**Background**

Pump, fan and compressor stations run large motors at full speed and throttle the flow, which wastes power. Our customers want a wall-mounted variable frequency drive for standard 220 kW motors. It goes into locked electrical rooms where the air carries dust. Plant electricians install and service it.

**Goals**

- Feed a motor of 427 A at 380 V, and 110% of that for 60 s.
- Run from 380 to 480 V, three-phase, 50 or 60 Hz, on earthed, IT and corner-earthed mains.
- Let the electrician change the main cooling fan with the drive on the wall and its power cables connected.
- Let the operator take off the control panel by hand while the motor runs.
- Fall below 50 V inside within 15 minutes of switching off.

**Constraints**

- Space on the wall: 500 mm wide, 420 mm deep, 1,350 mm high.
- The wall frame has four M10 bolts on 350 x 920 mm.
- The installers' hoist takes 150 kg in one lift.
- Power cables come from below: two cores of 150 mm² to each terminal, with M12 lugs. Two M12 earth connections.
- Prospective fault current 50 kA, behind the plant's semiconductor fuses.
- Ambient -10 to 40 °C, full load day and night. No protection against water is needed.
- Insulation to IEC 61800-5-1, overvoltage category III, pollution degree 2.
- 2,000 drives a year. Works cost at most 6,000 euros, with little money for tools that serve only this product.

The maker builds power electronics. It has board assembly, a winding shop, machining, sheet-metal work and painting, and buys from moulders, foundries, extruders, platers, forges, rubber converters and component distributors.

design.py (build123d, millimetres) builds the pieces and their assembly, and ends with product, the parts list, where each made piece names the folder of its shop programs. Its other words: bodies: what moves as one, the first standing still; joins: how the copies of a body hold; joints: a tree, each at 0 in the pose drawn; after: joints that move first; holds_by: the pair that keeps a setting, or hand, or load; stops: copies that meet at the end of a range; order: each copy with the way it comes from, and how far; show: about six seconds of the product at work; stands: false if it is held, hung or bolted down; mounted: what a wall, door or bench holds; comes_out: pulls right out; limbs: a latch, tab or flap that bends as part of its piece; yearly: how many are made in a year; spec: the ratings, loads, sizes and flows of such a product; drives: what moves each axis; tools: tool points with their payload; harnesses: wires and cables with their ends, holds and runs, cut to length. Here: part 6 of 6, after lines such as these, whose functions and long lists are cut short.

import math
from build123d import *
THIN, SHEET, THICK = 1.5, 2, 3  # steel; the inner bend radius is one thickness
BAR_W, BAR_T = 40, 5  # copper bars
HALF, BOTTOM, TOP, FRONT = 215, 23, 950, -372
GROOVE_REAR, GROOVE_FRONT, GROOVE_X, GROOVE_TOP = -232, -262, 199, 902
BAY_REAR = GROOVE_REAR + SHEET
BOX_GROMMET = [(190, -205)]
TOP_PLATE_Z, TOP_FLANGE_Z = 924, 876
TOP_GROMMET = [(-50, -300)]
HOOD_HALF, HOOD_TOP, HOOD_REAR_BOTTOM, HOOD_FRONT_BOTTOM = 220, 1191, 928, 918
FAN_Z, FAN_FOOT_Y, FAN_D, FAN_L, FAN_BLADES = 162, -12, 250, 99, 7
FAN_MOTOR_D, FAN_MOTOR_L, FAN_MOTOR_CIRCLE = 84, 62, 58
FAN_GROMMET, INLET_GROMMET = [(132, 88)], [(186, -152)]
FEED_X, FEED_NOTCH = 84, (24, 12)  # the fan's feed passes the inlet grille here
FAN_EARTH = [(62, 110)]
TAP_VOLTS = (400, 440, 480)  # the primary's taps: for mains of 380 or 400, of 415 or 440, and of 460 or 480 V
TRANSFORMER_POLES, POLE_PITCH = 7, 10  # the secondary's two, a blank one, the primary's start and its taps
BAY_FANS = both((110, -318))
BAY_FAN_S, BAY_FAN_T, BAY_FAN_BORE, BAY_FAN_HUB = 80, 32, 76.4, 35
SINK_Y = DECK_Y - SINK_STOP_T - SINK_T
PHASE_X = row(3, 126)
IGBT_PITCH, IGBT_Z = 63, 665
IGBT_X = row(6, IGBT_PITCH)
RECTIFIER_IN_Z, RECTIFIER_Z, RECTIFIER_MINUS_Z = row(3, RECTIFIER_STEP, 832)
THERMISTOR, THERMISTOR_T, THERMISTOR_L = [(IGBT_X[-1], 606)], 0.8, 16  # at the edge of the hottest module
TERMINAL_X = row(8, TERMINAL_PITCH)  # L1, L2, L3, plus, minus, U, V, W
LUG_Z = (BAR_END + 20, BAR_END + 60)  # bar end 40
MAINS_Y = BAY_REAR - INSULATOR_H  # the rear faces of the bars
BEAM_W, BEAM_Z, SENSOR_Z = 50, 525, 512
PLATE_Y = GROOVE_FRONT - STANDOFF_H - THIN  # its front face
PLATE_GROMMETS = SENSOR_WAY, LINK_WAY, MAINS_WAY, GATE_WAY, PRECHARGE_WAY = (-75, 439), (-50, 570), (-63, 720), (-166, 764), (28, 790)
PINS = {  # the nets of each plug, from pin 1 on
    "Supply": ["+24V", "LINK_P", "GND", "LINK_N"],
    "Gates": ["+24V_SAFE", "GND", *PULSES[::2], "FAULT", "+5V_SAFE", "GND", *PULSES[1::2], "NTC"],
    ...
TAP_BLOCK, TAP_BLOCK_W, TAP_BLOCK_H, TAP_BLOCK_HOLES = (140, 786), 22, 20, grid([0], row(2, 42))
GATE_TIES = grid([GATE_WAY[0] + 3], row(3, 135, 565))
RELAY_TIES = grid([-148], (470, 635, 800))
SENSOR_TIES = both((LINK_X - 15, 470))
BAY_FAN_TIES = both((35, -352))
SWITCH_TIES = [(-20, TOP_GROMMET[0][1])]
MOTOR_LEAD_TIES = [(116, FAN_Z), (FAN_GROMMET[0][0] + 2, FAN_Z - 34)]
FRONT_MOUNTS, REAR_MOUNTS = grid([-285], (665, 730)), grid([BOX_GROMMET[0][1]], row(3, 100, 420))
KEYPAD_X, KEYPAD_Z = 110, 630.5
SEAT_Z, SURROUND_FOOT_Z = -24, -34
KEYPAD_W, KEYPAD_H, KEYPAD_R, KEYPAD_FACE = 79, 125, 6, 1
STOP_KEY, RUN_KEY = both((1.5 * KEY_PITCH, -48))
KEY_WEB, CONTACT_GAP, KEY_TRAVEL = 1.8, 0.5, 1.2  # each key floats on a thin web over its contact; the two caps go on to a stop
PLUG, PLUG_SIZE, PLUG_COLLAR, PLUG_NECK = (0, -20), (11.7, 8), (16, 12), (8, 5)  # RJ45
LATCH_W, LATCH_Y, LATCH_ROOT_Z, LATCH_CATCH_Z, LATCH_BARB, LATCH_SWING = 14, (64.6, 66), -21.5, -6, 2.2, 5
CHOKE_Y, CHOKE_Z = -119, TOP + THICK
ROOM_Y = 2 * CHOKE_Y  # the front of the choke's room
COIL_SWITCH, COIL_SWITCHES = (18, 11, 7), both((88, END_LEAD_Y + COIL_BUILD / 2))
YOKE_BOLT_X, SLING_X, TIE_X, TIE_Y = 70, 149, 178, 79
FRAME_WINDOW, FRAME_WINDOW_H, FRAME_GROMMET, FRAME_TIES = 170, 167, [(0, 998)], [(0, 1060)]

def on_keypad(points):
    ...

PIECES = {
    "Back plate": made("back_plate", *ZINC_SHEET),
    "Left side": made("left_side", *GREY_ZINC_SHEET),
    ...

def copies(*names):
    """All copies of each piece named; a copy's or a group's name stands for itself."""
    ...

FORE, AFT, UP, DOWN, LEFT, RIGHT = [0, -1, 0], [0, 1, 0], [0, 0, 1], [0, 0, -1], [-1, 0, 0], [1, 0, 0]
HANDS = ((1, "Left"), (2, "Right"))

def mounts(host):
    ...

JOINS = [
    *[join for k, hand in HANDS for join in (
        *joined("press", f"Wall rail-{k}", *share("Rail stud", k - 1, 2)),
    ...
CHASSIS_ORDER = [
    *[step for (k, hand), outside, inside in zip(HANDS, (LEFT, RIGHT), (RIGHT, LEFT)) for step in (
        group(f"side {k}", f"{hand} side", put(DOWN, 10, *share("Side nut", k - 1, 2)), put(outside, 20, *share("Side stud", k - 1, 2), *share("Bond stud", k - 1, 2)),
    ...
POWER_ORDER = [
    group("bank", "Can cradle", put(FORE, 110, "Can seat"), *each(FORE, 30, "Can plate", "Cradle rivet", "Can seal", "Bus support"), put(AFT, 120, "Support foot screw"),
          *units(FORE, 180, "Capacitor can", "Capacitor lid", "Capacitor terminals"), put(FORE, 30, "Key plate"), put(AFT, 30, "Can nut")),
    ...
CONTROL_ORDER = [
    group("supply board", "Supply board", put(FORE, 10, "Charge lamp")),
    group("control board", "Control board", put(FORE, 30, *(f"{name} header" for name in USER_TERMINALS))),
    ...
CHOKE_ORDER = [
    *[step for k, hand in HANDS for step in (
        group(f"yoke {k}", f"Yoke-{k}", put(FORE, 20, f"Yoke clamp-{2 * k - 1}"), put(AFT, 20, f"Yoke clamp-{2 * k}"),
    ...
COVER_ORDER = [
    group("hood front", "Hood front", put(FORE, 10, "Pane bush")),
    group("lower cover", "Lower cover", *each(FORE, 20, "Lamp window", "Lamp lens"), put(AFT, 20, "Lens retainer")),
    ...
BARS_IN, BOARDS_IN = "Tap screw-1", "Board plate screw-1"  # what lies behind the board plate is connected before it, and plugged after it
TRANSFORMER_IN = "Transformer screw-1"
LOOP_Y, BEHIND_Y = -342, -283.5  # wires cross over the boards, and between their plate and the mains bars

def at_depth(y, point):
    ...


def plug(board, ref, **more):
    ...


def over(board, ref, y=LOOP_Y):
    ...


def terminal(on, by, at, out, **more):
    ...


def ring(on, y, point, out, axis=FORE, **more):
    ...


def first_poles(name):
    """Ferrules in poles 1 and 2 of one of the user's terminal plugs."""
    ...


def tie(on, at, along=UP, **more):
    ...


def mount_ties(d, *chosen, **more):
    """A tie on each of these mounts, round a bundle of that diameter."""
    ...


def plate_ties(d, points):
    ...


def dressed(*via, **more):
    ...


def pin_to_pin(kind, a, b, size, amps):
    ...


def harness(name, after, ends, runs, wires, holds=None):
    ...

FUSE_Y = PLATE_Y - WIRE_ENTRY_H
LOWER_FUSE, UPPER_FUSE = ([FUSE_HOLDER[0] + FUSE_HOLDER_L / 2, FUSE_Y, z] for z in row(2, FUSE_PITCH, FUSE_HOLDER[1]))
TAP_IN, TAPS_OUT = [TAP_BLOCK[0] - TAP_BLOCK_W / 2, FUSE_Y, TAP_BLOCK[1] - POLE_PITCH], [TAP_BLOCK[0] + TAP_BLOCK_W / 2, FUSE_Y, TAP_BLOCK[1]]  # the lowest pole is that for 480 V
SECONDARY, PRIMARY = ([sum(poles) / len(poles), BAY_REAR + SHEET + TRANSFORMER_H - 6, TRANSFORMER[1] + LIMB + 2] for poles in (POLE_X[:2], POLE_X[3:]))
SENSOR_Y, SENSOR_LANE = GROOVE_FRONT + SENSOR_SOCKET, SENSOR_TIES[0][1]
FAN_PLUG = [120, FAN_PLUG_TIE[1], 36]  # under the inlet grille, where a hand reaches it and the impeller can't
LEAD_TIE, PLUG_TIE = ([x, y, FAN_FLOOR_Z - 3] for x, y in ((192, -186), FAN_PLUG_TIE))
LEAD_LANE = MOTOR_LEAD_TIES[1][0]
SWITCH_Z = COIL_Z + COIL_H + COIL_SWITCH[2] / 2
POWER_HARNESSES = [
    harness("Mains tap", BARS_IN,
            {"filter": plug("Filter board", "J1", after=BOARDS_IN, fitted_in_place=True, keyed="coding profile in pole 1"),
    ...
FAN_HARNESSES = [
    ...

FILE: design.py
    harness("Transformer feed", "Transformer winding-1",
            {"fuse": terminal("Fuse holder", "ferrule", UPPER_FUSE, RIGHT, after=BOARDS_IN), "taps": terminal("Tap block", "ferrule", TAPS_OUT, RIGHT, row=DOWN, pitch=POLE_PITCH, after=BOARDS_IN),
             "primary": terminal("Transformer winding", "ferrule", PRIMARY, UP, row=RIGHT, pitch=POLE_PITCH)},
            [dressed("fuse", 163, [160, FUSE_Y, UPPER_FUSE[2]], [204, FUSE_Y, 820], [206, -285, 760], "t2", cover="sleeve"), dressed("taps", 102, [200, FUSE_Y, TAP_BLOCK[1]], [205, -285, 750], "t2", cover="sleeve"),
             dressed("t2", 65, "t1", 188, [205, -285, 645], [190, -275, 605], [190, -220, 580], [204, -205, 540], "t5", 100, "t4", 100, "t3",
                     181, [204, -205, 305], [*BOX_GROMMET[0], 280], [*BOX_GROMMET[0], 236], [*PRIMARY[:2], 236], "primary", cover="sleeve")],
            [["FUSED_L1", "fuse.1", "primary.1", "0.75 mm2 600 V brown", 1],
             *[[f"TAP_{volts}", f"taps.{k}", f"primary.{k + 1}", f"0.75 mm2 600 V {colour}", 1] for k, (volts, colour) in enumerate(zip(TAP_VOLTS, ("violet", "grey", "black")), 1)]],
            mount_ties(7.5, *mounts("Right front side"), *mounts("Right side")[:len(REAR_MOUNTS)], after="Tie mount-1")),
    harness("Fan feed", "Transformer winding-1",
            {"secondary": terminal("Transformer winding", "ferrule", SECONDARY, UP, row=RIGHT, pitch=POLE_PITCH), "earth": ring("Terminal plate", BAY_REAR + SHEET, FAN_EARTH[0], UP, AFT, after=TRANSFORMER_IN),
             "plug": {"by": "Mini-Fit 2x2", "at": FAN_PLUG, "out": LEFT, "row": UP, "mates": "Fan leads.plug", "after": "@fan unit"}},
            [dressed("secondary", 146, [*SECONDARY[:2], 225], [FEED_X, -170, 225], [FEED_X, -221, 215], "t1", 73, "t2"), dressed("earth", 84, [FAN_EARTH[0][0], -222, 150], [FEED_X - 4, -216, 150], "t2"),
             dressed("t2", 42, "t3", 58, [FEED_X, -218, FAN_PLUG[2]], "plug", cover="sleeve")],
            [["FAN_L", "secondary.1", "plug.1", "0.75 mm2 brown", 1.3], ["FAN_N", "secondary.2", "plug.2", "0.75 mm2 blue", 1.3], ["PE", "earth.1", "plug.3", "0.75 mm2 green-yellow"]],
            mount_ties(5.5, *mounts("Terminal plate"), after=TRANSFORMER_IN)),
    harness("Fan leads", "Inlet grommet-1",
            {"motor": terminal("Fan motor", "lead", [FAN_MOTOR_D / 2, FAN_FOOT_Y - 5, FAN_Z], RIGHT, row=UP, pitch=2.2),
             "plug": {"by": "Mini-Fit 2x2", "at": FAN_PLUG, "out": RIGHT, "row": UP, "mates": "Fan feed.plug", "after": "@fan unit"}},
            [dressed("motor", 74, "t1", 50, [LEAD_LANE, FAN_FOOT_Y - 3, FAN_Z], "t2", 328, [LEAD_LANE, FAN_FOOT_Y - 3, FAN_GROMMET[0][1]], at_depth(INLET_GROMMET[0][1], FAN_GROMMET[0]),
                     [*INLET_GROMMET[0], FAN_GROMMET[0][1]], [*INLET_GROMMET[0], BOTTOM + 3], [LEAD_TIE[0], -172, BOTTOM + 3], "t3", 50, [LEAD_TIE[0], *PLUG_TIE[1:]], "t4", 32, [142, *FAN_PLUG[1:]], "plug", cover="sleeve")],
            [["FAN_L", "plug.1", "motor.1", "AWG20 black", 1.3], ["FAN_N", "plug.2", "motor.2", "AWG20 blue", 1.3], ["PE", "plug.3", "motor.3", "AWG20 green-yellow"]],
            {"t3": tie("Inlet grille", LEAD_TIE, FORE), "t4": tie("Inlet grille", PLUG_TIE, LEFT),
             **{f"t{k}": tie("Fan bracket", at_depth(FAN_FOOT_Y - 3, point), along) for k, (point, along) in enumerate(zip(MOTOR_LEAD_TIES, (RIGHT, DOWN)), 1)}}),
    *[harness(f"{hand} bay fan", "Bay fan screw-1",
              {"fan": terminal(f"Bay fan frame-{k}", "lead", [x + out[0] * BAY_FAN_S / 2, held[1], TOP_PLATE_Z - THIN - 2], out, row=AFT, pitch=1.4), "board": plug("Precharge board", ref, after="Top rear screw-1")},
              [dressed("fan", 35, "t1", length, *way, over("Precharge board", ref, LOOP_Y + 8), "board", cover="twisted")],
              [["+24V", "board.1", "fan.1", "AWG26 red", 0.25], ["BAY_RETURN", "board.2", "fan.2", "AWG26 black", 0.25]],
              {"t1": tie("Top plate", [*held, TOP_PLATE_Z - THIN - 1.4], out)})
      for (k, hand), (x, _), held, (out, ref, length, *way) in zip(HANDS, BAY_FANS, BAY_FAN_TIES, (
          (RIGHT, "J6", 205, [-12, -352, 919], [-12, -354, 884], [-118, -345, 882]),
          (LEFT, "J7", 218, [10, -352, 919], [5, -358, 877], [-105, -352, 875])))],
]
SIGNAL_HARNESSES = [
    harness("Supply link", "Board screw-1", {"supply": plug("Supply board", "J2"), "power": plug("Power board", "J1")},
            [dressed("supply", 88, over("Supply board", "J2"), over("Power board", "J1"), "power")], pin_to_pin("Supply", "supply", "power", "AWG20", 2)),
    harness("Gate cable", BARS_IN, {"power": plug("Power board", "J2", after=BOARDS_IN), "gate": plug("Gate board", "J1")},
            [dressed("power", 139, over("Power board", "J2"), [-163, LOOP_Y, 365], [-163, PLATE_Y - 4, 400], "t1", 135, "t2", 135, "t3",
                     194, [-163, PLATE_Y - 4, 715], [-164, PLATE_Y - 28, 738], at_depth(PLATE_Y - 24, GATE_WAY), "gate", cover="sleeve")],
            pin_to_pin("Gates", "power", "gate", "AWG24", 0.4), {name: {**hold, "after": BOARDS_IN} for name, hold in plate_ties(7, GATE_TIES).items()}),
    harness("Relay cable", "Board screw-1", {"power": plug("Power board", "J4"), "precharge": plug("Precharge board", "J5")},
            [dressed("power", 123, over("Power board", "J4"), [-148, LOOP_Y, 420], [-148, PLATE_Y - 3, 448], "t1", 165, "t2", 165, "t3",
                     110, [-148, PLATE_Y - 3, 822], [-152, LOOP_Y, 835], over("Precharge board", "J5"), "precharge", cover="sleeve")],
            pin_to_pin("Relays", "power", "precharge", "AWG24", 0.65), plate_ties(5.2, RELAY_TIES)),
    harness("Sensor cable", "Sensor screw-1",
            {"power": plug("Power board", "J3", after=BOARDS_IN),
             **{phase: terminal(f"Current sensor-{k}", "KK 4", [x, SENSOR_Y, SENSOR_Z - 12], DOWN, row=RIGHT, keyed="by the length of its branch") for k, (phase, x) in enumerate(zip("UVW", PHASE_X), 1)}},
            [dressed("power", 118, over("Power board", "J3"), at_depth(LOOP_Y, SENSOR_WAY), "fork", cover="sleeve"),
             dressed("fork", 105, [-80, SENSOR_Y, 442], [PHASE_X[0], SENSOR_Y, SENSOR_LANE], "U", cover="sleeve"),
             dressed("fork", 72, [-75, SENSOR_Y - 4, 445], [-72, SENSOR_Y - 8, SENSOR_LANE], "t1", 72, [0, SENSOR_Y, SENSOR_LANE], "V", cover="sleeve"),
             dressed("t1", 100, [0, SENSOR_Y, SENSOR_LANE - 8], "t2", 102, [PHASE_X[2] - 45, SENSOR_Y, SENSOR_LANE], [PHASE_X[2], SENSOR_Y, SENSOR_LANE], "W", cover="sleeve")],
            [wire for k, (phase, plus, minus) in enumerate(zip("UVW", ("power.1", "U.1", "V.1"), ("power.5", "U.2", "V.2"))) for wire in (
                ["+15V", plus, f"{phase}.1", "AWG26 red", 0.05], ["-15V", minus, f"{phase}.2", "AWG26 blue", 0.05],
                [f"HALL_{phase}", f"power.{2 + k}", f"{phase}.3", "AWG26 white", 0.01], ["GND", f"power.{6 + k}", f"{phase}.4", "AWG26 black", 0.01])],
            {"fork": {"at": at_depth(-278, SENSOR_WAY), "along": AFT}, **{f"t{k}": tie("Bar beam", at_depth(GROOVE_FRONT + 2.6, point), RIGHT) for k, point in enumerate(SENSOR_TIES, 1)}}),
    harness("Thermistor lead", "Gate board screw-1",
            {"probe": terminal("Thermistor", "lead", [THERMISTOR[0][0] + THERMISTOR_L, SINK_Y - 2.5, THERMISTOR[0][1]], RIGHT, row=UP, pitch=1.2), "gate": plug("Gate board", "J2")},
            [dressed("probe", 100, [198, SINK_Y - 4, THERMISTOR[0][1]], [206, -196, 622], "t1", 80, "t2", 88, [206, -200, 765], [190, -212, 765], over("Gate board", "J2", -208), "gate", cover="sleeve")],
            [["NTC", "probe.1", "gate.1", "AWG26 PTFE white", 0.01], ["GND", "probe.2", "gate.2", "AWG26 PTFE black", 0.01]],
            mount_ties(3, *mounts("Right side")[len(REAR_MOUNTS):])),
    harness("Choke switches", "Choke frame screw-1",  # it stays with the choke, and is plugged in once that is bolted on
            {"board": plug("Precharge board", "J8"),
             **{hand.lower(): terminal(f"Coil switch-{k}", "lead", [x + out[0] * COIL_SWITCH[0] / 2, y, SWITCH_Z], out, row=AFT, pitch=2) for (k, hand), (x, y), out in zip(HANDS, COIL_SWITCHES, (RIGHT, LEFT))}},
            [*[dressed(end, 131, [side * 35, COIL_SWITCHES[0][1], SWITCH_Z], [side * 3, ROOM_Y + 5, SWITCH_Z - 15], "t1", cover="sleeve") for end, side in (("left", -1), ("right", 1))],
             dressed("t1", 230, [0, ROOM_Y + 4, 1040], [0, ROOM_Y + 26, 1018], at_depth(ROOM_Y + 22, FRAME_GROMMET[0]), at_depth(-285, FRAME_GROMMET[0]), [0, SWITCH_TIES[0][1], TOP_PLATE_Z + 2], "t2", cover="sleeve"),
             dressed("t2", 204, [-38, SWITCH_TIES[0][1], 938], [*TOP_GROMMET[0], 938], [*TOP_GROMMET[0], 892], [-80, -330, 872], [-92, -336, 848], over("Precharge board", "J8", LOOP_Y + 6), "board", cover="sleeve")],
            [[net, f"board.{k}", pin, "AWG24 PTFE 600 V white", 0.01] for k, (net, pin) in enumerate(zip(PINS["Choke"], ("left.1", "left.2", "right.1", "right.2")), 1)],
            {"t1": tie("Choke frame", at_depth(ROOM_Y + THIN + 2.3, FRAME_TIES[0]), DOWN), "t2": tie("Top plate", [*SWITCH_TIES[0], TOP_PLATE_Z + 2], LEFT)}),
    harness("Control feed", "Housing screw-1", {"power": plug("Power board", "J6"), "control": plug("Control board", "J3")},
            [dressed("power", 90, over("Power board", "J6"), over("Control board", "J3"), "control", cover="twisted")], pin_to_pin("Control", "power", "control", "AWG20", 0.9)),
    {"name": "Ribbon", "after": "Housing screw-1", "ends": {"power": plug("Power board", "J5", exit=RIGHT), "control": plug("Control board", "J1", exit=LEFT)},
     "runs": [["power", 50, "control"]],
     "cables": [{"kind": "ribbon 26-way", "from": "power", "to": "control", "cores": [[net, str(k), str(k), "grey", 0.1 if net == "GND" else 0.02] for k, net in enumerate(PINS["Ribbon"], 1)]}]},
    harness("Safety links", "Logic plug-1", {name.lower(): first_poles(name) for name in ("Safety", "Logic")},  # as delivered; the user's safety contacts take their place
            [dressed("safety", 42, *[[*first_poles(name)["at"][:2], 333] for name in ("Safety", "Logic")], "logic")],
            [[f"+24V_OUT>STO_{channel}", f"logic.{k}", f"safety.{k}", "0.5 mm2 yellow", 0.01] for k, channel in enumerate("AB", 1)]),
    harness("Keypad lead", "Control bracket screw-1",
            {"socket": terminal("Keypad plug", "lead", at_depth(FRONT - SURROUND_FOOT_Z + PLUG_NECK[1], on_keypad([PLUG])[0]), AFT, row=RIGHT, pitch=1.4), "control": plug("Control board", "J2")},
            [dressed("socket", 83, at_depth(-318, on_keypad([PLUG])[0]), [KEYPAD_X, -328, 578], over("Control board", "J2", -329), "control", cover="twisted")],
            pin_to_pin("Keypad", "control", "socket", "AWG26", 0.1)),
]

# Supplies and loads:
#   mains 3 x 380-480 V, 397 A, behind the plant's isolator and 630 A semiconductor fuses: L1, L2, L3 -> mains bars -> rectifiers; taps on the bars -> filter board (class CC fuses, 12 A 600 V, 200 kA) -> precharge board
#   precharge: diodes on that board -> self-limiting PTC resistor -> plus collector; then its pulse amplifier fires the thyristors
#   link 537-679 V, 480 A: rectifiers -> collectors -> choke -> link bars -> bus plates -> capacitors, bleed resistors, IGBTs and DC bars; taps -> supply board (fuse 1 A)
#   motor 3 x 0-480 V, 427 A: IGBTs -> posts -> phase links -> motor bars, through the current sensors -> U, V, W
#   main fan 200-275 V, 1.3 A: two-pole relay on the precharge board -> fuse holder (1.6 A) -> tap block (400, 440 or 480 V) -> transformer -> plug -> motor
#   24 V, 2 A: supply board -> power board -> gate board, precharge board (bay fans), control board (keypad, terminals); 15 V to the current sensors
#   earth: two M12 bolts -> earth bar -> terminal plate -> six M6 studs with serrated nuts -> sides -> eight more -> deck; the galvanised sheets lie bare on each other; covers, hood and grille have bare spots under their screws; the main fan has a wire to its own stud
#   trips: sink thermistor -> gate board; the choke's two switches in series -> precharge board; both on through the power board to the control board
product = {
    "name": "Variable frequency drive 220 kW",
    "yearly": 2000,
    "pieces": PIECES,
    "bodies": {
        "frame": ["Back plate-1"],
        "impeller": ["Fan impeller-1"],
        "left rotor": ["Bay fan rotor-1"],
        "right rotor": ["Bay fan rotor-2"],
        "keypad": copies("Keypad front", "Keypad back", "Keypad board", "Keypad jack", "Key mat", "Touch wheel", "Display", "Display window", "Keypad screw"),
        "stop key": ["Stop key-1"],
        "run key": ["Run key-1"],
    },
    "joins": JOINS,
    "joints": [
        {"name": "main fan", "type": "hinge", "on": "frame", "moves": "impeller", "at": [0, FAN_FOOT_Y - 65, FAN_Z], "axis": FORE},
        *[{"name": f"{hand} bay fan", "type": "hinge", "on": "frame", "moves": f"{hand} rotor", "at": [x, y, TOP_PLATE_Z - THIN], "axis": DOWN} for hand, (x, y) in zip(("left", "right"), BAY_FANS)],
        {"name": "keypad", "type": "slide", "on": "frame", "moves": "keypad", "at": [KEYPAD_X, FRONT, KEYPAD_Z], "axis": FORE, "range": [0, 60], "comes_out": True,
         "after": {"latch": LATCH_SWING}, "holds_by": ["Keypad back-1", "Surround-1"]},
        # The other nine keys are part of the mat and dip on their webs without a joint
        *[{"name": key, "type": "slide", "on": "keypad", "moves": key, "at": [x, FRONT, z], "axis": AFT, "range": [0, KEY_TRAVEL]} for key, (x, z) in zip(("stop key", "run key"), on_keypad([STOP_KEY, RUN_KEY]))],
    ],
    "limbs": [{"name": "latch", "of": "Keypad back-1", "box": [[-LATCH_W, LATCH_Y[0] - 1, LATCH_ROOT_Z], [LATCH_W, LATCH_Y[1] + 4, KEYPAD_FACE + 1]],
               "at": [KEYPAD_X, FRONT - LATCH_ROOT_Z, KEYPAD_Z + sum(LATCH_Y) / 2], "axis": [1, 0, 0], "range": [0, LATCH_SWING]}],
    "stops": [
        {"joint": "keypad", "at": 0, "between": ["Keypad back-1", "Surround-1"]},
        *[{"joint": key.lower(), "at": at, "between": [f"{key}-1", other]} for key in ("Stop key", "Run key") for at, other in ((0, "Keypad front-1"), (KEY_TRAVEL, "Key mat-1"))],
    ],
    "drives": [
        {"joint": "main fan", "by": ["Fan motor-1", "Fan impeller-1"], "rated": 0.6, "peak": 1, "speed": 17400, "brake": False},
        *[{"joint": f"{hand.lower()} bay fan", "by": [f"Bay fan frame-{k}", f"Bay fan rotor-{k}"], "rated": 0.007, "peak": 0.014, "speed": 30000, "brake": False} for k, hand in HANDS],
    ],
    "harnesses": [*POWER_HARNESSES, *FAN_HARNESSES, *SIGNAL_HARNESSES],
    "order": [*CHASSIS_ORDER, *POWER_ORDER, *CONTROL_ORDER, *CHOKE_ORDER, *COVER_ORDER],
    "show": [
        {"move": {"run key": KEY_TRAVEL}, "seconds": 0.3}, {"move": {"run key": 0}, "seconds": 0.2}, {"light": True, "seconds": 0.3},
        {"move": {"main fan": 1440, "left bay fan": 1800, "right bay fan": 1800}, "seconds": 2.5, "steady": True},
        {"move": {"stop key": KEY_TRAVEL}, "seconds": 0.3}, {"move": {"stop key": 0}, "seconds": 0.2},
        {"move": {"latch": LATCH_SWING}, "seconds": 0.3}, {"move": {"keypad": 60}, "seconds": 1}, {"move": {"keypad": 0}, "seconds": 1}, {"move": {"latch": 0}, "seconds": 0.2},
    ],
    "stands": False,
    "mounted": copies("Wall rail"),
    "spec": {
        "size": [440, 380, 1195],
        "grams": 172000,
        "volts": 480, "amps": 427, "hz": 50, "ka": 50, "watts": 220000, "watts_lost": 5481, "cooling": "AF", "ip": "IP00",
        "mates": [
            ["Heat sink-1", "sink 62", [IGBT_X[0], SINK_Y, IGBT_Z], FORE], ["IGBT plate-1", "module 62"],
            ["Heat sink-1", "sink 50", [0, SINK_Y, RECTIFIER_Z], FORE], ["Rectifier plate-2", "module 50"],
            *[[f"{bar}-1", "bar end 40", [TERMINAL_X[k], MAINS_Y - BAR_T, sum(LUG_Z) / 2], FORE] for k, bar in ((0, "Mains bar L1"), (3, "Plus DC bar"), (7, "Motor bar W"))],
        ],
        "flows": [{"of": "air", "in": [0, -185, BOTTOM + 12], "out": [0, CHOKE_Y - TIE_Y, HOOD_TOP - 10]}],
        "swap": {"pull": FORE, "grip": "Keypad front-1", "release": "latch", "live": True, "tools": False},
    },
}
